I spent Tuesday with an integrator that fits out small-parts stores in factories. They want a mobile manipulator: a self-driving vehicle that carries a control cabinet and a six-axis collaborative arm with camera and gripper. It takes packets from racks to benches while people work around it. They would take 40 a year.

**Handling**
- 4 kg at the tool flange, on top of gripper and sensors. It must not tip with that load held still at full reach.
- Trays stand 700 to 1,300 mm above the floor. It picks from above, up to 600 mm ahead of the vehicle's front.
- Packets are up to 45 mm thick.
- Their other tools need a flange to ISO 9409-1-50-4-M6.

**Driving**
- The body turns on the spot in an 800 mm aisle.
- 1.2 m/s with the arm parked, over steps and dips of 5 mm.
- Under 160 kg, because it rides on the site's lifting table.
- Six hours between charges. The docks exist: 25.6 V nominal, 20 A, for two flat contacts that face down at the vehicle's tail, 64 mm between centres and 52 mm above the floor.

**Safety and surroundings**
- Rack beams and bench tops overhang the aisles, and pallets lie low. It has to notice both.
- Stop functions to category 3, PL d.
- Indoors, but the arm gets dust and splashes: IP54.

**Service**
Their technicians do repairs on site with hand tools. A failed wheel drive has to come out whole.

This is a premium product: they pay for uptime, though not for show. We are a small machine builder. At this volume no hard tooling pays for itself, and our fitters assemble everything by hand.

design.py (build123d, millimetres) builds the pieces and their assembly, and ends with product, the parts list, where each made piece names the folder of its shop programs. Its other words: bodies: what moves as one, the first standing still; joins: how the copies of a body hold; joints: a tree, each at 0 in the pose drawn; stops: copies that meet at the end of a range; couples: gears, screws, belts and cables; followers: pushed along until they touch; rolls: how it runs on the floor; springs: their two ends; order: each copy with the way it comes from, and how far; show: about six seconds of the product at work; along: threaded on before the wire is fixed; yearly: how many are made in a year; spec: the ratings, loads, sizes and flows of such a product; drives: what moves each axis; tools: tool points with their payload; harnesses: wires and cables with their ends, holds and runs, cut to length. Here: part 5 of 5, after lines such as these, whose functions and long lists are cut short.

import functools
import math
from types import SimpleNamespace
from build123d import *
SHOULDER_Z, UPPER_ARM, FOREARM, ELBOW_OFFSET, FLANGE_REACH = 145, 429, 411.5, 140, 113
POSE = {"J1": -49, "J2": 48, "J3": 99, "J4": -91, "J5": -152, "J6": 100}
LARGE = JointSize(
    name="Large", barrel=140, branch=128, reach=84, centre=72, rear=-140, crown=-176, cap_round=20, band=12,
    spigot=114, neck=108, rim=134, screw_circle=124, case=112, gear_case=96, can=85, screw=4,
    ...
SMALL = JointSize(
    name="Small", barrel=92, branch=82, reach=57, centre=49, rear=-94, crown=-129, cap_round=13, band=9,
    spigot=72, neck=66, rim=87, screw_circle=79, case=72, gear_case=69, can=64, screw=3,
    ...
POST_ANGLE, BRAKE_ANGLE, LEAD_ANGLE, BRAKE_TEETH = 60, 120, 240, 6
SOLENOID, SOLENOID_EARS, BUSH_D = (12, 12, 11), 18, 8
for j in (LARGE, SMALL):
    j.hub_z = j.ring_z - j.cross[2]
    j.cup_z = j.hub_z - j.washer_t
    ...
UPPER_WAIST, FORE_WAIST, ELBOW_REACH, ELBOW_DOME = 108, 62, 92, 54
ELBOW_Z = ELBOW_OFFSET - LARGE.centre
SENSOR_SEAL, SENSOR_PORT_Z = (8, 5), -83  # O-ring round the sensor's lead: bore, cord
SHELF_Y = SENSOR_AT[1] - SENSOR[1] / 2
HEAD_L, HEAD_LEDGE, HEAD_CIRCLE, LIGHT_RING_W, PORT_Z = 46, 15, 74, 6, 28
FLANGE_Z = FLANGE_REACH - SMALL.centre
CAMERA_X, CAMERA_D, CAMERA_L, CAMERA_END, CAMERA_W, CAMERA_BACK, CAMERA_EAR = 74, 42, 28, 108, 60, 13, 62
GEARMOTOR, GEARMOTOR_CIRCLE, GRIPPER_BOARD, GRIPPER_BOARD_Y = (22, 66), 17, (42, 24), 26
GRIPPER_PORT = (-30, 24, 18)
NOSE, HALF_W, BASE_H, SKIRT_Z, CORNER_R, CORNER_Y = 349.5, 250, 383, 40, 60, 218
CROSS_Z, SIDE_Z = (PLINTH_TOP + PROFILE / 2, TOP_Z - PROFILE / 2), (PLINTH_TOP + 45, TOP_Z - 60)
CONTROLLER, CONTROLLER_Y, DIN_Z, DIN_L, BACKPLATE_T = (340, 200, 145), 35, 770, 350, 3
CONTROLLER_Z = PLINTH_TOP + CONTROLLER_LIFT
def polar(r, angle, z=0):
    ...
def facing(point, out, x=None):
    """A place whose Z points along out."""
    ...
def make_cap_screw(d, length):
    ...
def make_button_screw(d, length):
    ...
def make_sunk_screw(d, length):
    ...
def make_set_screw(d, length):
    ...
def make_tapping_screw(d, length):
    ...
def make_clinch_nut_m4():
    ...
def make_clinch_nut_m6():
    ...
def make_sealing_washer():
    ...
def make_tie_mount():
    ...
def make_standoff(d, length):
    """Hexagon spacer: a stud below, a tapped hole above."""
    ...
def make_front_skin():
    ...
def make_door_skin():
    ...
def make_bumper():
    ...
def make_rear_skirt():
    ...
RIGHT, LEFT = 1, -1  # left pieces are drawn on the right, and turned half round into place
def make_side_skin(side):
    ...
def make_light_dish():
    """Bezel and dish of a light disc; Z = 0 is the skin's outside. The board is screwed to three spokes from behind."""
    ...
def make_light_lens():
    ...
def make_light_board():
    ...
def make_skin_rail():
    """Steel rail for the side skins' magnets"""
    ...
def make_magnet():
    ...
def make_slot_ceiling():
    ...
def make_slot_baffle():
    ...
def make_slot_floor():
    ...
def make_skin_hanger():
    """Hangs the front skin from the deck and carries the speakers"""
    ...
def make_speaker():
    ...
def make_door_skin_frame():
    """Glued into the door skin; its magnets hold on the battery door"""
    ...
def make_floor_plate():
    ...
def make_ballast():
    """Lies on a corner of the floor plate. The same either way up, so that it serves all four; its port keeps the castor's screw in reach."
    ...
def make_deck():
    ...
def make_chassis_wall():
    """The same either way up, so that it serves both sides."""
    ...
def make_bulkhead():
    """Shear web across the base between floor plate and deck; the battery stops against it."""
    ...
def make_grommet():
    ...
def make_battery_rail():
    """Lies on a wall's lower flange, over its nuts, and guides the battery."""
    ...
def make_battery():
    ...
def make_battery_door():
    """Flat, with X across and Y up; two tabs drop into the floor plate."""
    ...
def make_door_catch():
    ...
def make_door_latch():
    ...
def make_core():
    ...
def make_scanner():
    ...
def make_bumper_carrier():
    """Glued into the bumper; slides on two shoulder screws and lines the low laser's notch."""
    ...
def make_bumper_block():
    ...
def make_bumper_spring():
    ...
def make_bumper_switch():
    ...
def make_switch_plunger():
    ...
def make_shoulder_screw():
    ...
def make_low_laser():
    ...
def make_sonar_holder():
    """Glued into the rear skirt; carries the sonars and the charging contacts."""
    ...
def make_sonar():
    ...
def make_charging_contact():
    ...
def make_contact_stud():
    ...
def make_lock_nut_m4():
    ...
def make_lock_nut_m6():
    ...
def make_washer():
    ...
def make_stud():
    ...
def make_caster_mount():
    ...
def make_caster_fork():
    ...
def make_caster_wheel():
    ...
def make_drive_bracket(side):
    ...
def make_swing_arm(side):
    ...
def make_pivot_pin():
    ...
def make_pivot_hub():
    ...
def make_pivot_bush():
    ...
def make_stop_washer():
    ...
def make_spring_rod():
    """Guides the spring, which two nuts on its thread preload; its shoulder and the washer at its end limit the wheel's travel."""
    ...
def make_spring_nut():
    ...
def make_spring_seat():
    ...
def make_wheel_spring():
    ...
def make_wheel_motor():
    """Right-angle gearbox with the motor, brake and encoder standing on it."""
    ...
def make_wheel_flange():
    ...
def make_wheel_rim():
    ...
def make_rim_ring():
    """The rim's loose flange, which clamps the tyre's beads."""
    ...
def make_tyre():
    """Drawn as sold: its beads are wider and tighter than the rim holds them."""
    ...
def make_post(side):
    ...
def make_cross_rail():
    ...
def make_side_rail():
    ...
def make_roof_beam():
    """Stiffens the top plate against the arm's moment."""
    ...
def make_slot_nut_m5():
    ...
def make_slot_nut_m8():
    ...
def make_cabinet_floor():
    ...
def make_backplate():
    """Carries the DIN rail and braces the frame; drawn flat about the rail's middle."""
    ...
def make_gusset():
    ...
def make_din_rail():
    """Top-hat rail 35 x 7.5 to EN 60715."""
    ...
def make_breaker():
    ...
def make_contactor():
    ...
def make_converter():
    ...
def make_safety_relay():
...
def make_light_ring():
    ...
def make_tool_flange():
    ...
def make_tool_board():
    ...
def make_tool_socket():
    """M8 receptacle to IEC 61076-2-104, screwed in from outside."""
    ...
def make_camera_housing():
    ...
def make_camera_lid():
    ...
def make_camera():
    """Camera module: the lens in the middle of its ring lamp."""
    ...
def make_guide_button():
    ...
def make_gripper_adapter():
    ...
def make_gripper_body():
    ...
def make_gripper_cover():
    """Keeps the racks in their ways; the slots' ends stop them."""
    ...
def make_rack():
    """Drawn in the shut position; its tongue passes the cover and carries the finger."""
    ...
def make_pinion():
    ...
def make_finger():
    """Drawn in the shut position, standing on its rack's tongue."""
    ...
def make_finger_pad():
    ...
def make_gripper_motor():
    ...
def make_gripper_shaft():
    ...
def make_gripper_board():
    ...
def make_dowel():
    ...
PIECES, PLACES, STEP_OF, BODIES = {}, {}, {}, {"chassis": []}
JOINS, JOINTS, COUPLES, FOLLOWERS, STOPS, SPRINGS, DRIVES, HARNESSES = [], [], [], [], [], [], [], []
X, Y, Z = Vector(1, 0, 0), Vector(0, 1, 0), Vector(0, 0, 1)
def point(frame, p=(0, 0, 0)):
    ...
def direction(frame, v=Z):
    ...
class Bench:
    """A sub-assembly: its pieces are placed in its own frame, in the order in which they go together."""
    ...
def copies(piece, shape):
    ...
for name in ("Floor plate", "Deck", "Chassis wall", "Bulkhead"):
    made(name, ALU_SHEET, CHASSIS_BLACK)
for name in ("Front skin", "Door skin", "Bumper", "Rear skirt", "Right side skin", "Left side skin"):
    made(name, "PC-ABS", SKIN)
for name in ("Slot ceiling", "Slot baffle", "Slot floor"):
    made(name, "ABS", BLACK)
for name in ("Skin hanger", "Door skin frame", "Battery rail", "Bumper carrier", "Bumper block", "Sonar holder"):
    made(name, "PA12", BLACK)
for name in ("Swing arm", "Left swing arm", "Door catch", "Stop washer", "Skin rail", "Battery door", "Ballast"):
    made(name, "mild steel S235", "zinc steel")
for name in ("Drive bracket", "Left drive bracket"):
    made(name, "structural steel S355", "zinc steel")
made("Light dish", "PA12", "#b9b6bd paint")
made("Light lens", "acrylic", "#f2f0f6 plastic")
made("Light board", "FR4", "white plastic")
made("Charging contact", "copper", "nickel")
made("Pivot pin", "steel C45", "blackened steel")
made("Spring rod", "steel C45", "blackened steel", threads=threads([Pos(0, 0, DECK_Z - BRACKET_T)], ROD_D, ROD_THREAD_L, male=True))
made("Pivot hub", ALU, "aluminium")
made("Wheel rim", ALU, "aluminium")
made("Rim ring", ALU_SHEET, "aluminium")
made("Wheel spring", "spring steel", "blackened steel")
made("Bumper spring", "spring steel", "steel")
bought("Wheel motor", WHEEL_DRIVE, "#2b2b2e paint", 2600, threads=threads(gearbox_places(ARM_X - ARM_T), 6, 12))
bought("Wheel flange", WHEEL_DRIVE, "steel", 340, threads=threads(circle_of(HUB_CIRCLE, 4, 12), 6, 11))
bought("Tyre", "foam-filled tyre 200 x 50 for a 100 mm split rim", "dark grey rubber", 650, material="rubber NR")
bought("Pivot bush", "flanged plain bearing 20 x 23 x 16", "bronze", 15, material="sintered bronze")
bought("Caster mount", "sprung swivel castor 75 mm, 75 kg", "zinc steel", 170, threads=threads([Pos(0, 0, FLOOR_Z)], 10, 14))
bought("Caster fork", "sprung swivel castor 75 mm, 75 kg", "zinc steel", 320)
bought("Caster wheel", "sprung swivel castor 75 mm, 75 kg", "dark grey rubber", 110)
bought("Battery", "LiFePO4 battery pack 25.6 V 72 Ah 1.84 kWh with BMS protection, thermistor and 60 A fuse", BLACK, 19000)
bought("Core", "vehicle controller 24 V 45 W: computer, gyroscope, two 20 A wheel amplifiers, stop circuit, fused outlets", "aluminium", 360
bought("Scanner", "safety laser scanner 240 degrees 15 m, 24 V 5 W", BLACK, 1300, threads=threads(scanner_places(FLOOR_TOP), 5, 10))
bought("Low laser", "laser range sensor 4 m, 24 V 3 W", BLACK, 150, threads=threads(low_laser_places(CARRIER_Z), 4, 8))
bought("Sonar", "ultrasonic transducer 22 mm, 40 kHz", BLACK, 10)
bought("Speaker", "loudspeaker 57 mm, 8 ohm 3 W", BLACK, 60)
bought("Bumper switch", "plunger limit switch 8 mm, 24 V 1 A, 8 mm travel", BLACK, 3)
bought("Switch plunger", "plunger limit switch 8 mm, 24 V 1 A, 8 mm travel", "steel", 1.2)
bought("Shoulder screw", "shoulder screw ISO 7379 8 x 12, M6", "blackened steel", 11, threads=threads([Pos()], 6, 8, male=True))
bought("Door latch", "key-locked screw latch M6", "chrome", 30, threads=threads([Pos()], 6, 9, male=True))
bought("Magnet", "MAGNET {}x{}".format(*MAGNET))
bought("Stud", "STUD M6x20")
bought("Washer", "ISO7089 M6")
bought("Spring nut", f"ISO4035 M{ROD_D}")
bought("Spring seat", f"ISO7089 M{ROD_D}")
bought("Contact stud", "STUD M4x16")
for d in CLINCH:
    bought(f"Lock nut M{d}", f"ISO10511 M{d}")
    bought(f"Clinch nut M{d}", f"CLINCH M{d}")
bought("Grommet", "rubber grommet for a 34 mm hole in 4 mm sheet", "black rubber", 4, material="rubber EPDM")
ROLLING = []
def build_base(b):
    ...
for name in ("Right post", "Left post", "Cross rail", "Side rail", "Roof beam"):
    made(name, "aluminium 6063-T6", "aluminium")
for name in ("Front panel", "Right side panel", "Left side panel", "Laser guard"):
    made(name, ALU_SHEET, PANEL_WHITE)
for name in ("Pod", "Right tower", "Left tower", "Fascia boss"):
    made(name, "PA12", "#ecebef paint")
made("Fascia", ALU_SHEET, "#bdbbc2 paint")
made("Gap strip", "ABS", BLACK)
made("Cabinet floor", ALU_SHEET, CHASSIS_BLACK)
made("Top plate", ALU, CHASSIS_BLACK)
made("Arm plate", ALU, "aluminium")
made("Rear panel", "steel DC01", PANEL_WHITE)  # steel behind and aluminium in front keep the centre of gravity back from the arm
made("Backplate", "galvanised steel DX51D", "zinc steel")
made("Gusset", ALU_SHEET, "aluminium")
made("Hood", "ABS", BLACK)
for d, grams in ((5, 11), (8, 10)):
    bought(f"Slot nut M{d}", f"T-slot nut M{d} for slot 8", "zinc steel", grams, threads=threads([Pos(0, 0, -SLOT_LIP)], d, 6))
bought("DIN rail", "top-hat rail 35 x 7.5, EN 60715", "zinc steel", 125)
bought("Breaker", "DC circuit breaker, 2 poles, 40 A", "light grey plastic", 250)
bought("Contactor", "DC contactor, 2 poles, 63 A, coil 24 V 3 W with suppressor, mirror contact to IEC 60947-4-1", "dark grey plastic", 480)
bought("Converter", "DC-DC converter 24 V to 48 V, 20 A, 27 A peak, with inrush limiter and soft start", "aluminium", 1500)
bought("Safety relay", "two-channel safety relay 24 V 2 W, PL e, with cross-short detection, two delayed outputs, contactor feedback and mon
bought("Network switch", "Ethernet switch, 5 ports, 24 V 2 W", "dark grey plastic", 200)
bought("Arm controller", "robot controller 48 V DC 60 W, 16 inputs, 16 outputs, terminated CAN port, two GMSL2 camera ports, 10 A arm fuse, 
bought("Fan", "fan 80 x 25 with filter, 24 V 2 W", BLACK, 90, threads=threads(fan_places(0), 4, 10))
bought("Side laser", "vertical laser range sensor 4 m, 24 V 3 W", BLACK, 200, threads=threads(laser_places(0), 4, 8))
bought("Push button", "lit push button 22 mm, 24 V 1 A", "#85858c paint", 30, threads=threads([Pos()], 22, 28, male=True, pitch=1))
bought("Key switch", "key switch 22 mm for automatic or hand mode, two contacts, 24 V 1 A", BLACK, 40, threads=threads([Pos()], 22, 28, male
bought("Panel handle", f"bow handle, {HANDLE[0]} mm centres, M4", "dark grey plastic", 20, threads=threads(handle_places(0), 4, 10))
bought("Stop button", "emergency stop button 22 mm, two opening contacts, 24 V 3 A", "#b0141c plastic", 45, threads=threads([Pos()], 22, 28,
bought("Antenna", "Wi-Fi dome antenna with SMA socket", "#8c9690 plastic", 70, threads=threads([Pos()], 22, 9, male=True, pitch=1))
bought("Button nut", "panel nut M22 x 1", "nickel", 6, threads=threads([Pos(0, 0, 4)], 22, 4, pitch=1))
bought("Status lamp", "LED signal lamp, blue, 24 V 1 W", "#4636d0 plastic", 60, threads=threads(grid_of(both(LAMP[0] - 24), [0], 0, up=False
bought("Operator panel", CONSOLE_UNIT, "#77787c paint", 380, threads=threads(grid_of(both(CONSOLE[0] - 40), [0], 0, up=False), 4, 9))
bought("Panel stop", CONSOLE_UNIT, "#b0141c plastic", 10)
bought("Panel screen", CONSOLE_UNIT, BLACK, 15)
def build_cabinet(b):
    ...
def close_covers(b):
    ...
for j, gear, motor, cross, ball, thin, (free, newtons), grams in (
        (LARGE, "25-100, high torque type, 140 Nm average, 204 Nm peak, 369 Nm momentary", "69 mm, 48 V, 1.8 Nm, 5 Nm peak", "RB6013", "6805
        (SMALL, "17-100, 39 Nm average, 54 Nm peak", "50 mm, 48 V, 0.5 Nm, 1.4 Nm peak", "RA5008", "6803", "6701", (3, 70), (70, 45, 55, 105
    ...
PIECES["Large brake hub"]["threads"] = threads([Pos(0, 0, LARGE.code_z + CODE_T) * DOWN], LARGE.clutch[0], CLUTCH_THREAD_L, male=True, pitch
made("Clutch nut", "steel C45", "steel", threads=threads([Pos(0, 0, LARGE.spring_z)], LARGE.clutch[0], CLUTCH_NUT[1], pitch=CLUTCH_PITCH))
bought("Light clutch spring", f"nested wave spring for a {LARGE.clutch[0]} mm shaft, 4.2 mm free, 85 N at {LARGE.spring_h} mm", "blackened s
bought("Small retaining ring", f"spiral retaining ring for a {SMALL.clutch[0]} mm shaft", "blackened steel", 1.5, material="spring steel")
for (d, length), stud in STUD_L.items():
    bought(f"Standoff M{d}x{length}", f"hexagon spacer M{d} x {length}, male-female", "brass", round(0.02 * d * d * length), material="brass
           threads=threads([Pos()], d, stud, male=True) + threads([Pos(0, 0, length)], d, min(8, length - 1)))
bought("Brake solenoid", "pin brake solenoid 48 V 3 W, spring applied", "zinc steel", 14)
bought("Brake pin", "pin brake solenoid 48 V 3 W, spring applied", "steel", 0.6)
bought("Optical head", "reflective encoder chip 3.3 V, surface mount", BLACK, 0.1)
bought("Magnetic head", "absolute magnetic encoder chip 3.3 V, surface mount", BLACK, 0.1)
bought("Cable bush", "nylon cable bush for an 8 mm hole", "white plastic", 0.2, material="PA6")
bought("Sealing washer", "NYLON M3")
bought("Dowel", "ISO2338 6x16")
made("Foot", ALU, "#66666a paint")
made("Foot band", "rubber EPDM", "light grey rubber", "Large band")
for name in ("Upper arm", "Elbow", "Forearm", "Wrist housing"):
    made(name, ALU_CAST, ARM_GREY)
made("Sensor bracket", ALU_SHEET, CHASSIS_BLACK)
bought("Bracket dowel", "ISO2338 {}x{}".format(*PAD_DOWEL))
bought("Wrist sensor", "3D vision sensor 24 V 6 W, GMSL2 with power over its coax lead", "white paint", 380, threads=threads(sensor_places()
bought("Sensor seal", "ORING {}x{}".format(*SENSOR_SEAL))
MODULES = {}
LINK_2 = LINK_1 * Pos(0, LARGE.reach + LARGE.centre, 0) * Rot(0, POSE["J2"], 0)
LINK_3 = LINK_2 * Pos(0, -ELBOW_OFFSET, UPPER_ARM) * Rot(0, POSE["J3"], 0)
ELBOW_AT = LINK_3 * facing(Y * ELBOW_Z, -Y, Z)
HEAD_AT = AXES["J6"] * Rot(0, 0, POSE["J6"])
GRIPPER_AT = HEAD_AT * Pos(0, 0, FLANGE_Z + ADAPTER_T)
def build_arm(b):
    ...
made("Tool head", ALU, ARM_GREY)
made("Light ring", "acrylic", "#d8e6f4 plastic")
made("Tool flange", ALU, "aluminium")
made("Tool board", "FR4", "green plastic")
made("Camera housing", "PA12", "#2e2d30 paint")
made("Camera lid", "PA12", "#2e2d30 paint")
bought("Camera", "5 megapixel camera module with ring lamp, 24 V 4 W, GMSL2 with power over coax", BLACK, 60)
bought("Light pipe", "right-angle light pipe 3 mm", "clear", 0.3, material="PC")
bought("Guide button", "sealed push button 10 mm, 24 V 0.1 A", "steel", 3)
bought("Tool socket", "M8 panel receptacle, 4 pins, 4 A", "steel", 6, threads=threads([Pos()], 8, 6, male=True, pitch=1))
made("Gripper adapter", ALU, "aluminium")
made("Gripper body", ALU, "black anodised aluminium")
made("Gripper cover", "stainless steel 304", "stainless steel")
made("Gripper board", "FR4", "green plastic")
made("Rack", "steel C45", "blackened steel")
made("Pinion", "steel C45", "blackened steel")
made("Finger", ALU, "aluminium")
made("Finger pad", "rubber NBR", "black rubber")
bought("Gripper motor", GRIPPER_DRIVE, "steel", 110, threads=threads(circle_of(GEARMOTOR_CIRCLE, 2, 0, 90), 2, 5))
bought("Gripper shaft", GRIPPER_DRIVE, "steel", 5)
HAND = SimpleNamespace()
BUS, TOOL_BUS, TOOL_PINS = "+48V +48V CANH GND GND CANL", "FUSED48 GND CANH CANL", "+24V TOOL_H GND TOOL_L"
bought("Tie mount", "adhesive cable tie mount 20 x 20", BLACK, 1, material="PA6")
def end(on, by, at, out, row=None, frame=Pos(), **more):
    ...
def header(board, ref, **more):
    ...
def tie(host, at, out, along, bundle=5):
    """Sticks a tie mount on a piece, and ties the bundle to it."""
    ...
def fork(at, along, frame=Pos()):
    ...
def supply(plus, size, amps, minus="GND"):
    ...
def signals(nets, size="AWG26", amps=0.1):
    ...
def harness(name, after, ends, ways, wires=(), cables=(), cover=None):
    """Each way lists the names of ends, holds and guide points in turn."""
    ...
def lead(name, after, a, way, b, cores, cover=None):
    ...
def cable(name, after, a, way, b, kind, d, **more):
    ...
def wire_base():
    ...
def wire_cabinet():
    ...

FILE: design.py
def wire_arm():
    colour = {"+48V": "red", "FUSED48": "red", "GND": "black", "CANH": "yellow", "CANL": "green"}

    def bus(name, after, a, way, b, nets=BUS, power=("AWG20", 5)):
        """Fine-stranded PTFE wires, which slide on each other as the joint twists them, in a braid."""
        lead(name, after, a, way, b, [(net, f"{size} {colour[net]} PTFE flex", amps) for net in nets.split() for size, amps in [("AWG26", 0.1) if "CAN" in net else power]], "braid")

    def over_board(m, r, angle, high):
        return point(m.frame, polar(r, angle, m.j.board_z - high))

    def in_tube(m, r, angle):
        return [point(m.frame, polar(r, angle, z)) for z in (m.j.well_z + 6, m.j.stator_z, m.j.tube_z - 3)]

    def through_shaft(name, ref="J2"):
        """From the output's dish through the hollow shaft; a tie on a pillar takes the twist before the lead goes on to its plug."""
        m, r = MODULES[name], MODULES[name].j.post_circle / 2
        high, inside = 19 if m.j is LARGE else 15, r - (5.8 if ref == "J2" else 5)
        hold = {"tie": m.pillars[0], "at": over_board(m, inside, POST_ANGLE + 3, high), "along": direction(m.frame)}
        loop = [(inside - 4, 82, 9), (inside - 6, 112, 17), (inside - 5, 150, 26)] if ref == "J2" else [(r + 1, 72, 7), (r + 4, 84, 13), (r, 90, 18)]
        return header(m.board, ref, fitted_in_place=True, keyed="label"), [*in_tube(m, 1.5, 150), over_board(m, inside / 2, POST_ANGLE + 6, high + inside / 2), hold, *[over_board(m, *p) for p in loop]]

    def into_branch(name):
        """From the board, tied to one of its pillars, along the motor's case into the housing's branch."""
        m, j = MODULES[name], MODULES[name].j
        high, bundle, at = 18 if j is LARGE else 12, 4.4, lambda *p: point(m.frame, polar(*p))
        hold = {"tie": m.pillars[-1], "at": over_board(m, j.post_circle / 2 + 3.6 + bundle / 2, -POST_ANGLE, high), "along": direction(m.frame)}
        return header(m.board, "J1", keyed="label"), [over_board(m, j.post_circle / 2 - 1, -25, high + 13), hold, at(j.board / 2 + bundle, -50, j.plate_z), at(j.reach - 12, -8, -j.centre - 3)]

    def coax_plugs(name, side):
        """One half of a joint's two in-line pairs, which lie beside the board between two ties: the plugs toward the shaft (side 1), or the cable jacks toward the branch (side -1)."""
        m = MODULES[name]
        return {f"{eye}_{name}": {"by": "U.FL", "body": m.body, "at": over_board(m, m.j.post_circle / 2 + 9, 0, high), "out": direction(m.frame, X * -side), "exit": direction(m.frame, Y * side), "keyed": "label"}
                for eye, high in (("camera", 14), ("sensor", 18))}

    def coax_tie(m, k, out, aside, high, lean):
        """A tie round the first or the last pillar; the coaxes run toward the board and lean outward."""
        spoke = m.frame * Rot(0, 0, POST_ANGLE + 120 * k)
        return {"tie": m.pillars[k], "at": point(spoke, (m.j.post_circle / 2 + out, aside, m.j.board_z - high)), "along": direction(spoke * Rot(0, 0, -8) * Rot(0, lean, 0))}

    def coax_in_shaft(name):
        """From the plugs, tied to a pillar, and beside the bus through the hollow shaft."""
        m, j = MODULES[name], MODULES[name].j
        r, high, free_side = j.post_circle / 2, 24 if j is LARGE else 18, 20 if name == "J2" else -30
        return coax_plugs(name, 1), [over_board(m, r + 7, 35, high - 9), coax_tie(m, 0, 1, -4.9, high, 30), over_board(m, r / 2 + 2, 50, high + 9), over_board(m, 7, 15, high + 4), *in_tube(m, j.tube[0] / 2 - 2, free_side)[::-1]]

    def coax_in_branch(name):
        """From the plugs, tied to a pillar, past the board and along the motor's case into the housing's branch."""
        m, j = MODULES[name], MODULES[name].j
        r, at = j.post_circle / 2, lambda *p: point(m.frame, polar(*p))
        hold = coax_tie(m, -1, 3, 4, 13 if j is LARGE else 10, 28)
        return coax_plugs(name, -1), [over_board(m, r + 2, -38, 20), hold, over_board(m, j.board / 2 + 3, -50, 0), at(j.board / 2 + 5, -28, j.can_z), at(j.reach - 10, 2 if j is LARGE else 10, -j.centre - 3)]

    def coaxes(name, after, a, way, b):
        """A cable from each end of a to its like in b; they share the way between its first and its last tie. An end of a mates with the end of its name on an earlier harness."""
        for other in HARNESSES:
            for plug in a.keys() & other["ends"].keys():
                a[plug]["mates"], other["ends"][plug]["mates"] = f"{other['name']}.{plug}", f"{name}.{plug}"
        ties = [k for k, item in enumerate(way) if isinstance(item, dict)]
        harness(name, after, a | b, [*[[plug, *way[:ties[0] + 1]] for plug in a], *[way[ties[0]:ties[-1] + 1]] * (len(ties) > 1), *[[*way[ties[-1]:], plug] for plug in b]],
                cables=[{"kind": "torsion-rated micro coax robot cable", "d": 1.13, "from": p, "to": q, "amps": 0.25} for p, q in zip(a, b)])

    for name, m in MODULES.items():
        j, r = m.j, m.j.board / 2
        over = lambda angle, high: [over_board(m, r - 2, angle, 2), over_board(m, r - 6, angle, high)]
        lead(f"{name} motor", m.wired_after, end(m.stator, "lead", polar(j.lead_r, LEAD_ANGLE, j.stator_z - j.stator[2]), -Z, polar(1, LEAD_ANGLE + 90), m.frame), over(LEAD_ANGLE, 24), header(m.board, "J3", fitted_in_place=True),
             signals("U V W", *(("AWG18", 10) if j is LARGE else ("AWG22", 4.5))))
        lead(f"{name} brake", m.wired_after, end(m.solenoid, "lead", (SOLENOID[0] / 2, 0, 6), X, Y, m.frame * solenoid_place(j)), over(BRAKE_ANGLE, 15), header(m.board, "J4"), supply("FUSED48", "AWG26", 0.07, "BRAKE"))

    port = lambda by, x: end("Arm controller-1", by, (x, -45, CONTROLLER_Z + CONTROLLER[2]), Z, X)
    rise = lambda x, bundle: [(x, -110, 740), (x, -225, 880), tie("Cross rail-2", (x, -CORNER_Y, CROSS_Z[1]), -Y, Z, bundle)]
    b, way = through_shaft("J1")
    bus("Arm supply", "Foot band-1", port("Mini-Fit 2x3", 0), [*rise(11, 5), *way], b)
    b, way = coax_in_shaft("J1")
    coaxes("Vision supply", "Foot band-1", {eye: port("SMA", x) | {"keyed": "label"} for eye, x in (("camera", -50), ("sensor", -34))}, [fork((-42, -55, 660), Z), *rise(-11, 2.4), *way[::-1]], b)
    beside = {through_shaft: coax_in_shaft, into_branch: coax_in_branch}
    along = lambda link, *zs: [point(link, (0, 0, z)) for z in zs]
    upper, fore = along(LINK_2, UPPER_ARM / 2), [point(ELBOW_AT, (12, 0, ELBOW_Z - 15)), *along(LINK_3, ELBOW_REACH, FOREARM / 2)]
    for first, second, after, leave, between, enter in (
            ("J1", "J2", "Large band-1", into_branch, [], through_shaft),
            ("J2", "J3", "Large band-3", into_branch, upper, into_branch),
            ("J3", "J4", "Small band-2", through_shaft, fore, into_branch),
            ("J4", "J5", "Small band-3", through_shaft, [], into_branch),
            ("J5", "J6", "Small band-4", through_shaft, [], into_branch)):
        (a, out), (b, back) = leave(first), enter(second)
        bus(f"Bus {first} to {second}", after, a, [*(out if leave is into_branch else out[::-1]), *between, *(back if enter is through_shaft else back[::-1])], b)
        (a, out), (b, back) = beside[leave](first), beside[enter](second)
        coaxes(f"Vision {first} to {second}", after, a, [*out, *between, *back[::-1]], b)
    a, way = through_shaft("J6", "J5")
    head = lambda *points: [point(HEAD_AT, p) for p in points]
    hold = {"tie": HAND.pillar, "at": point(HEAD_AT, polar(SMALL.post_circle / 2 - 5, POST_ANGLE, HEAD_LEDGE + 15)), "along": direction(HEAD_AT)}
    bus("Bus J6 to tool", "Small band-5", a, [*way[::-1], *head((1, 1.5, HEAD_LEDGE + 8), (6, 10, 41)), hold, *head((7, 15, 21), (1, 14, 27), (-3, 17, 33))], header("Tool board-1", "J1", fitted_in_place=True), TOOL_BUS, ("AWG26", 1))

    m, (plugs, way) = MODULES["J6"], coax_in_shaft("J6")
    bar = {"tie": "Camera housing-1", "at": point(HEAD_AT, (CAMERA_X - CAMERA_D / 2 - 4, 0, PORT_Z + 4)), "along": direction(HEAD_AT, X)}
    coaxes("Camera lead", "Small band-5", {"camera_J6": plugs["camera_J6"]}, [*way, *head((-2, -2.5, HEAD_LEDGE + 3), (-2, -6, 31), (10, -10, 38), (26, -3, PORT_Z + 4), (38, 0, PORT_Z + 2)), bar],
           {"camera": end("Camera-1", "U.FL", (CAMERA_X, 0, FLANGE_Z - 2 - CAMERA_L), -Z, frame=HEAD_AT, exit=direction(HEAD_AT, -X))})
    way = [over_board(m, 28, 35, 20), over_board(m, 23, 62, 20), coax_tie(m, 0, 1, 4.9, 10, 30), over_board(m, 36, 76, -2)]
    coaxes("Sensor lead", "@wrist sensor", {"sensor_J6": plugs["sensor_J6"]}, way, {"sensor": end("Wrist sensor-1", "lead", (0, SHELF_Y, SENSOR_PORT_Z), -Y, frame=m.frame)})

    lead("Guide button", "@tool head camera", header("Tool board-1", "J2", fitted_in_place=True), head((10, -17, 34), (26, -4, 28), (38, 0, PORT_Z - 1), (70, 6, 20)),
         end("Guide button-1", "lead", (CAMERA_END - 9, 0, CAMERA_BACK + 10), -X, Y, HEAD_AT), signals("BUTTON GND"))
    tool = signals(TOOL_PINS, "AWG24", 1.4)
    lead("Tool socket", "Tool socket-1", end("Tool socket-1", "lead", (0, 0, -6), -Z, frame=HEAD_AT * TOOL_PORT), head((-10, -7, 33), (8, -5, 37)), header("Tool board-1", "J3", fitted_in_place=True), tool)
    socket_at = GRIPPER_AT * facing(GRIPPER_PORT, -X)
    cable("Gripper cable", "@gripper", end("Tool socket-1", "M8 4", (0, 0, 10), Z, frame=HEAD_AT * TOOL_PORT), head((-108, 12, 60)), end("Tool socket-2", "M8 4", (0, 0, 10), Z, frame=socket_at),
          "4x0.25 robot cable", 4.5, cores=[[net, str(k), str(k), size.split()[1], amps] for k, (net, size, amps) in enumerate(tool, 1)])
    lead("Gripper socket", "Tool socket-2", end("Tool socket-2", "lead", (0, 0, -6), -Z, frame=socket_at), [point(GRIPPER_AT, (2, 28, 22))], header("Gripper board-1", "J1", fitted_in_place=True), tool)
    lead("Gripper motor", "Tool socket-2", end("Gripper motor-1", "lead", (0, GEARMOTOR[0] / 2, 13), Y, X, GRIPPER_AT), [point(GRIPPER_AT, (-6, 19, 24))], header("Gripper board-1", "J2"),
         signals("M1 M2 +3V3 GND ENC_A ENC_B", amps=1.3) + supply("+24V", "AWG26", 0.1, "BRAKE"))


robot = Bench("robot")
build_base(robot)
build_cabinet(robot)
build_arm(robot)
close_covers(robot)
wire_base()
wire_cabinet()
wire_arm()

if __name__ == "__main__":
    assembly = Compound(children=[
        *copies("Floor plate", make_floor_plate()),  # Floor plate
        *copies("Chassis wall", make_chassis_wall()),  # Chassis wall
        *copies("Clinch nut M6", make_clinch_nut_m6()),  # Clinch nut M6
        *copies("Grommet", make_grommet()),  # Grommet
        *copies("Battery rail", make_battery_rail()),  # Battery rail
        *copies("Button screw M6x16", make_button_screw(6, 16)),  # Button screw M6x16
        *copies("Ballast", make_ballast()),  # Ballast
        *copies("Core", make_core()),  # Core
        *copies("Scanner", make_scanner()),  # Scanner
        *copies("Sunk screw M5x16", make_sunk_screw(5, 16)),  # Sunk screw M5x16
        *copies("Bulkhead", make_bulkhead()),  # Bulkhead
        *copies("Cap screw M4x20", make_cap_screw(4, 20)),  # Cap screw M4x20
        *copies("Caster mount", make_caster_mount()),  # Caster mount
        *copies("Caster fork", make_caster_fork()),  # Caster fork
        *copies("Caster wheel", make_caster_wheel()),  # Caster wheel
        *copies("Cap screw M10x20", make_cap_screw(10, 20)),  # Cap screw M10x20
        *copies("Deck", make_deck()),  # Deck
        *copies("Door catch", make_door_catch()),  # Door catch
        *copies("Button screw M4x8", make_button_screw(4, 8)),  # Button screw M4x8
        *copies("Drive bracket", make_drive_bracket(RIGHT)),  # Drive bracket
        *copies("Left drive bracket", make_drive_bracket(LEFT)),  # Left drive bracket
        *copies("Stud", make_stud()),  # Stud
        *copies("Pivot pin", make_pivot_pin()),  # Pivot pin
        *copies("Pivot hub", make_pivot_hub()),  # Pivot hub
        *copies("Pivot bush", make_pivot_bush()),  # Pivot bush
        *copies("Swing arm", make_swing_arm(RIGHT)),  # Swing arm
        *copies("Left swing arm", make_swing_arm(LEFT)),  # Left swing arm
        *copies("Button screw M5x16", make_button_screw(5, 16)),  # Button screw M5x16
        *copies("Wheel motor", make_wheel_motor()),  # Wheel motor
        *copies("Wheel flange", make_wheel_flange()),  # Wheel flange
        *copies("Stop washer", make_stop_washer()),  # Stop washer
        *copies("Button screw M6x12", make_button_screw(6, 12)),  # Button screw M6x12
        *copies("Spring rod", make_spring_rod()),  # Spring rod
        *copies("Spring nut", make_spring_nut()),  # Spring nut
        *copies("Spring seat", make_spring_seat()),  # Spring seat
        *copies("Wheel spring", make_wheel_spring()),  # Wheel spring
        *copies("Wheel rim", make_wheel_rim()),  # Wheel rim
        *copies("Tyre", make_tyre()),  # Tyre
        *copies("Rim ring", make_rim_ring()),  # Rim ring
        *copies("Cap screw M6x16", make_cap_screw(6, 16)),  # Cap screw M6x16
        *copies("Lock nut M6", make_lock_nut_m6()),  # Lock nut M6
        *copies("Washer", make_washer()),  # Washer
        *copies("Skin rail", make_skin_rail()),  # Skin rail
        *copies("Bumper block", make_bumper_block()),  # Bumper block
        *copies("Bumper switch", make_bumper_switch()),  # Bumper switch
        *copies("Switch plunger", make_switch_plunger()),  # Switch plunger
        *copies("Bumper spring", make_bumper_spring()),  # Bumper spring
        *copies("Bumper carrier", make_bumper_carrier()),  # Bumper carrier
        *copies("Low laser", make_low_laser()),  # Low laser
        *copies("Cap screw M4x12", make_cap_screw(4, 12)),  # Cap screw M4x12
        *copies("Bumper", make_bumper()),  # Bumper
        *copies("Slot floor", make_slot_floor()),  # Slot floor
        *copies("Shoulder screw", make_shoulder_screw()),  # Shoulder screw
        *copies("Sonar holder", make_sonar_holder()),  # Sonar holder
        *copies("Charging contact", make_charging_contact()),  # Charging contact
        *copies("Contact stud", make_contact_stud()),  # Contact stud
        *copies("Rear skirt", make_rear_skirt()),  # Rear skirt
        *copies("Sonar", make_sonar()),  # Sonar
        *copies("Tapping screw 4.2x19", make_tapping_screw(4.2, 19)),  # Tapping screw 4.2x19
        *copies("Battery", make_battery()),  # Battery
        *copies("Lock nut M4", make_lock_nut_m4()),  # Lock nut M4
        *copies("Side rail", make_side_rail()),  # Side rail
        *copies("Slot nut M5", make_slot_nut_m5()),  # Slot nut M5
        *copies("Right post", make_post(RIGHT)),  # Right post
        *copies("Left post", make_post(LEFT)),  # Left post
        *copies("Button screw M8x45", make_button_screw(8, 45)),  # Button screw M8x45
        *copies("Cross rail", make_cross_rail()),  # Cross rail
        *copies("Slot nut M8", make_slot_nut_m8()),  # Slot nut M8
        *copies("Gusset", make_gusset()),  # Gusset
        *copies("Button screw M5x12", make_button_screw(5, 12)),  # Button screw M5x12
        *copies("Cabinet floor", make_cabinet_floor()),  # Cabinet floor
        *copies("Button screw M8x16", make_button_screw(8, 16)),  # Button screw M8x16
        *copies("Cap screw M6x12", make_cap_screw(6, 12)),  # Cap screw M6x12
        *copies("Standoff M5x45", make_standoff(5, 45)),  # Standoff M5x45
        *copies("Arm controller", make_arm_controller()),  # Arm controller
        *copies("Backplate", make_backplate()),  # Backplate
        *copies("Clinch nut M4", make_clinch_nut_m4()),  # Clinch nut M4
        *copies("DIN rail", make_din_rail()),  # DIN rail
        *copies("Button screw M4x6", make_button_screw(4, 6)),  # Button screw M4x6
        *copies("Breaker", make_breaker()),  # Breaker
        *copies("Contactor", make_contactor()),  # Contactor
        *copies("Converter", make_converter()),  # Converter
        *copies("Safety relay", make_safety_relay()),  # Safety relay
        *copies("Network switch", make_network_switch()),  # Network switch
        *copies("Top plate", make_top_plate()),  # Top plate
        *copies("Pod", make_pod()),  # Pod
        *copies("Status lamp", make_status_lamp()),  # Status lamp
        *copies("Button screw M3x8", make_button_screw(3, 8)),  # Button screw M3x8
        *copies("Right tower", make_tower(RIGHT)),  # Right tower
        *copies("Antenna", make_antenna()),  # Antenna
        *copies("Button nut", make_button_nut()),  # Button nut
        *copies("Stop button", make_stop_button()),  # Stop button
        *copies("Roof beam", make_roof_beam()),  # Roof beam
        *copies("Left tower", make_tower(LEFT)),  # Left tower
        *copies("Button screw M8x20", make_button_screw(8, 20)),  # Button screw M8x20
        *copies("Arm plate", make_arm_plate()),  # Arm plate
        *copies("Cap screw M8x30", make_cap_screw(8, 30)),  # Cap screw M8x30
        *copies("Dowel", make_dowel()),  # Dowel
        *copies("Foot", make_foot()),  # Foot
        *copies("Cap screw M10x30", make_cap_screw(10, 30)),  # Cap screw M10x30
        *copies("Large case", make_case(LARGE)),  # Large case
        *copies("Large motor case", make_motor_case(LARGE)),  # Large motor case
        *copies("Large tie screw", make_tie_screw(LARGE)),  # Large tie screw
        *copies("Large bearing inner", make_bearing_inner(LARGE)),  # Large bearing inner
        *copies("Large bearing outer", make_bearing_outer(LARGE)),  # Large bearing outer
        *copies("Large bearing retainer", make_bearing_retainer(LARGE)),  # Large bearing retainer
        *copies("Large stator", make_stator(LARGE)),  # Large stator
        *copies("Large motor shaft", make_motor_shaft(LARGE)),  # Large motor shaft
        *copies("Large rotor", make_rotor(LARGE)),  # Large rotor
        *copies("Large rear plate", make_rear_plate(LARGE)),  # Large rear plate
        *copies("Cable bush", make_cable_bush()),  # Cable bush
        *copies("Large wave washer", make_wave_washer(LARGE)),  # Large wave washer
        *copies("Standoff M3x15", make_standoff(3, 15)),  # Standoff M3x15
        *copies("Large circular spline", make_circular_spline(LARGE)),  # Large circular spline
        *copies("Cap screw M4x16", make_cap_screw(4, 16)),  # Cap screw M4x16
        *copies("Large wave generator", make_wave_generator(LARGE)),  # Large wave generator
        *copies("Large output flange", make_output_flange(LARGE)),  # Large output flange
        *copies("Large clamp ring", make_clamp_ring(LARGE)),  # Large clamp ring
        *copies("Large lip seal", make_lip_seal(LARGE)),  # Large lip seal
        *copies("Large cross inner", make_cross_inner(LARGE)),  # Large cross inner
        *copies("Large cross outer", make_cross_outer(LARGE)),  # Large cross outer
        *copies("Large bearing washer", make_bearing_washer(LARGE)),  # Large bearing washer
        *copies("Large flexspline", make_flexspline(LARGE)),  # Large flexspline
        *copies("Cap screw M6x20", make_cap_screw(6, 20)),  # Cap screw M6x20
        *copies("Large cable tube", make_cable_tube(LARGE)),  # Large cable tube
        *copies("Cap screw M3x6", make_cap_screw(3, 6)),  # Cap screw M3x6
        *copies("Large brake disc", make_brake_disc(LARGE)),  # Large brake disc
        *copies("Large brake hub", make_brake_hub(LARGE)),  # Large brake hub
        *copies("Large friction washer", make_friction_washer(LARGE)),  # Large friction washer
        *copies("Large clutch spring", make_clutch_spring(LARGE)),  # Large clutch spring
        *copies("Light clutch spring", make_light_clutch_spring()),  # Light clutch spring
        *copies("Clutch nut", make_clutch_nut()),  # Clutch nut
        *copies("Large tube bearing inner", make_tube_bearing_inner(LARGE)),  # Large tube bearing inner
        *copies("Large tube bearing outer", make_tube_bearing_outer(LARGE)),  # Large tube bearing outer
        *copies("Large tube bush", make_tube_bush(LARGE)),  # Large tube bush
        *copies("Large code disc", make_code_disc(LARGE)),  # Large code disc
        *copies("Brake solenoid", make_brake_solenoid()),  # Brake solenoid
        *copies("Brake pin", make_brake_pin()),  # Brake pin
        *copies("Cap screw M2.5x6", make_cap_screw(2.5, 6)),  # Cap screw M2.5x6
        *copies("Large drive board", make_drive_board(LARGE)),  # Large drive board
        *copies("Optical head", make_optical_head()),  # Optical head
        *copies("Magnetic head", make_magnetic_head()),  # Magnetic head
        *copies("Standoff M3x20", make_standoff(3, 20)),  # Standoff M3x20
        *copies("Standoff M3x30", make_standoff(3, 30)),  # Standoff M3x30
        *copies("Large magnet ring", make_magnet_ring(LARGE)),  # Large magnet ring
        *copies("Set screw M3x6", make_set_screw(3, 6)),  # Set screw M3x6
        *copies("Large housing", make_housing(LARGE)),  # Large housing
        *copies("Large O ring", make_o_ring(LARGE)),  # Large O ring
        *copies("Sunk screw M4x12", make_sunk_screw(4, 12)),  # Sunk screw M4x12
        *copies("Foot band", make_foot_band()),  # Foot band
        *copies("Large band", make_band(LARGE)),  # Large band
        *copies("Upper arm", make_upper_arm()),  # Upper arm
        *copies("Elbow", make_elbow()),  # Elbow
        *copies("Forearm", make_forearm()),  # Forearm
        *copies("Sunk screw M3x10", make_sunk_screw(3, 10)),  # Sunk screw M3x10
        *copies("Sunk screw M3x8", make_sunk_screw(3, 8)),  # Sunk screw M3x8
        *copies("Small band", make_band(SMALL)),  # Small band
        *copies("Small case", make_case(SMALL)),  # Small case
        *copies("Small motor case", make_motor_case(SMALL)),  # Small motor case
        *copies("Small tie screw", make_tie_screw(SMALL)),  # Small tie screw
        *copies("Small bearing inner", make_bearing_inner(SMALL)),  # Small bearing inner
        *copies("Small bearing outer", make_bearing_outer(SMALL)),  # Small bearing outer
        *copies("Small bearing retainer", make_bearing_retainer(SMALL)),  # Small bearing retainer
        *copies("Small stator", make_stator(SMALL)),  # Small stator
        *copies("Small motor shaft", make_motor_shaft(SMALL)),  # Small motor shaft
        *copies("Small rotor", make_rotor(SMALL)),  # Small rotor
        *copies("Small rear plate", make_rear_plate(SMALL)),  # Small rear plate
        *copies("Small wave washer", make_wave_washer(SMALL)),  # Small wave washer
        *copies("Small circular spline", make_circular_spline(SMALL)),  # Small circular spline
        *copies("Cap screw M3x12", make_cap_screw(3, 12)),  # Cap screw M3x12
        *copies("Small wave generator", make_wave_generator(SMALL)),  # Small wave generator
        *copies("Small output flange", make_output_flange(SMALL)),  # Small output flange
        *copies("Small clamp ring", make_clamp_ring(SMALL)),  # Small clamp ring
        *copies("Small lip seal", make_lip_seal(SMALL)),  # Small lip seal
        *copies("Small cross inner", make_cross_inner(SMALL)),  # Small cross inner
        *copies("Small cross outer", make_cross_outer(SMALL)),  # Small cross outer
        *copies("Small bearing washer", make_bearing_washer(SMALL)),  # Small bearing washer
        *copies("Small flexspline", make_flexspline(SMALL)),  # Small flexspline
        *copies("Small cable tube", make_cable_tube(SMALL)),  # Small cable tube
        *copies("Cap screw M3x5", make_cap_screw(3, 5)),  # Cap screw M3x5
        *copies("Small brake disc", make_brake_disc(SMALL)),  # Small brake disc
        *copies("Small brake hub", make_brake_hub(SMALL)),  # Small brake hub
        *copies("Small friction washer", make_friction_washer(SMALL)),  # Small friction washer
        *copies("Small clutch spring", make_clutch_spring(SMALL)),  # Small clutch spring
        *copies("Small retaining ring", make_retaining_ring()),  # Small retaining ring
        *copies("Small tube bearing inner", make_tube_bearing_inner(SMALL)),  # Small tube bearing inner
        *copies("Small tube bearing outer", make_tube_bearing_outer(SMALL)),  # Small tube bearing outer
        *copies("Small tube bush", make_tube_bush(SMALL)),  # Small tube bush
        *copies("Small code disc", make_code_disc(SMALL)),  # Small code disc
        *copies("Small drive board", make_drive_board(SMALL)),  # Small drive board
        *copies("Standoff M3x25", make_standoff(3, 25)),  # Standoff M3x25
        *copies("Small magnet ring", make_magnet_ring(SMALL)),  # Small magnet ring
        *copies("Small housing", make_housing(SMALL)),  # Small housing
        *copies("Small O ring", make_o_ring(SMALL)),  # Small O ring
        *copies("Tool head", make_tool_head()),  # Tool head
        *copies("Tool board", make_tool_board()),  # Tool board
        *copies("Button screw M3x6", make_button_screw(3, 6)),  # Button screw M3x6
        *copies("Tool socket", make_tool_socket()),  # Tool socket
        *copies("Light pipe", make_light_pipe()),  # Light pipe
        *copies("Light ring", make_light_ring()),  # Light ring
        *copies("Camera housing", make_camera_housing()),  # Camera housing
        *copies("Camera", make_camera()),  # Camera
        *copies("Guide button", make_guide_button()),  # Guide button
        *copies("Button screw M4x10", make_button_screw(4, 10)),  # Button screw M4x10
        *copies("Camera lid", make_camera_lid()),  # Camera lid
        *copies("Tapping screw 2.9x9.5", make_tapping_screw(2.9, 9.5)),  # Tapping screw 2.9x9.5
        *copies("Tool flange", make_tool_flange()),  # Tool flange
        *copies("Cap screw M3x10", make_cap_screw(3, 10)),  # Cap screw M3x10
        *copies("Gripper adapter", make_gripper_adapter()),  # Gripper adapter
        *copies("Gripper body", make_gripper_body()),  # Gripper body
        *copies("Gripper motor", make_gripper_motor()),  # Gripper motor
        *copies("Gripper shaft", make_gripper_shaft()),  # Gripper shaft
        *copies("Cap screw M2x6", make_cap_screw(2, 6)),  # Cap screw M2x6
        *copies("Standoff M3x8", make_standoff(3, 8)),  # Standoff M3x8
        *copies("Gripper board", make_gripper_board()),  # Gripper board
        *copies("Pinion", make_pinion()),  # Pinion
        *copies("Rack", make_rack()),  # Rack
        *copies("Gripper cover", make_gripper_cover()),  # Gripper cover
        *copies("Finger", make_finger()),  # Finger
        *copies("Finger pad", make_finger_pad()),  # Finger pad
        *copies("Large gasket", make_gasket(LARGE)),  # Large gasket
        *copies("Large cap", make_cap(LARGE)),  # Large cap
        *copies("Sealing washer", make_sealing_washer()),  # Sealing washer
        *copies("Small gasket", make_gasket(SMALL)),  # Small gasket
        *copies("Small cap", make_cap(SMALL)),  # Small cap
        *copies("Wrist housing", make_wrist_housing()),  # Wrist housing
        *copies("Sensor bracket", make_sensor_bracket()),  # Sensor bracket
        *copies("Bracket dowel", make_bracket_dowel()),  # Bracket dowel
        *copies("Sensor seal", make_sensor_seal()),  # Sensor seal
        *copies("Wrist sensor", make_wrist_sensor()),  # Wrist sensor
        *copies("Battery door", make_battery_door()),  # Battery door
        *copies("Door latch", make_door_latch()),  # Door latch
        *copies("Door skin", make_door_skin()),  # Door skin
        *copies("Door skin frame", make_door_skin_frame()),  # Door skin frame
        *copies("Magnet", make_magnet()),  # Magnet
        *copies("Slot ceiling", make_slot_ceiling()),  # Slot ceiling
        *copies("Skin hanger", make_skin_hanger()),  # Skin hanger
        *copies("Speaker", make_speaker()),  # Speaker
        *copies("Slot baffle", make_slot_baffle()),  # Slot baffle
        *copies("Front skin", make_front_skin()),  # Front skin
        *copies("Right side skin", make_side_skin(RIGHT)),  # Right side skin
        *copies("Light dish", make_light_dish()),  # Light dish
        *copies("Light board", make_light_board()),  # Light board
        *copies("Tapping screw 2.9x8", make_tapping_screw(2.9, 8)),  # Tapping screw 2.9x8
        *copies("Light lens", make_light_lens()),  # Light lens
        *copies("Left side skin", make_side_skin(LEFT)),  # Left side skin
        *copies("Hood", make_hood()),  # Hood
        *copies("Operator panel", make_operator_panel()),  # Operator panel
        *copies("Panel stop", make_panel_stop()),  # Panel stop
        *copies("Panel screen", make_panel_screen()),  # Panel screen
        *copies("Right side panel", make_side_panel(RIGHT)),  # Right side panel
        *copies("Fan", make_fan()),  # Fan
        *copies("Laser guard", make_laser_guard()),  # Laser guard
        *copies("Side laser", make_side_laser()),  # Side laser
        *copies("Panel handle", make_panel_handle()),  # Panel handle
        *copies("Left side panel", make_side_panel(LEFT)),  # Left side panel
        *copies("Rear panel", make_rear_panel()),  # Rear panel
        *copies("Fascia", make_fascia()),  # Fascia
        *copies("Gap strip", make_gap_strip()),  # Gap strip
        *copies("Fascia boss", make_fascia_boss()),  # Fascia boss
        *copies("Push button", make_push_button()),  # Push button
        *copies("Key switch", make_key_switch()),  # Key switch
        *copies("Front panel", make_front_panel()),  # Front panel
        *copies("Tie mount", make_tie_mount()),  # Tie mount
    ])

product = {
    "name": "Mobile manipulator",
    "yearly": 40,
    "pieces": PIECES,
    "bodies": BODIES,
    "joins": JOINS,
    "joints": JOINTS,
    "couples": COUPLES,
    "followers": FOLLOWERS,
    "stops": STOPS,
    "springs": SPRINGS,
    "drives": DRIVES,
    "harnesses": HARNESSES,
    "rolls": {"along": [0, -1, 0], "wheels": ROLLING},
    "tools": [{"on": "Tool flange-1", "at": point(HEAD_AT, (0, 0, FLANGE_Z)), "payload_kg": 4}],
    "order": robot.steps,
    "show": [
        {"move": {"grip": -60}, "seconds": 0.5},
        {"move": {"J2": -35, "J3": 5, "J4": 40, "J5": 70, "J6": -60}, "seconds": 1.2},
        {"move": {"roll": 450, "J1": 50}, "seconds": 1.8},
        {"move": {"J1": 120, "J2": -10, "J3": -10, "J4": 50, "J6": -100}, "seconds": 1.4},
        {"move": {"grip": 60}, "seconds": 0.5},
        {"move": {"roll": 0, "grip": 0, **dict.fromkeys(POSE, 0)}, "seconds": 2.2}],
    "spec": {"grams": 149000,
             "volts": 25.6, "mates": [["Tool flange-1", "PCD 50"]]},
}
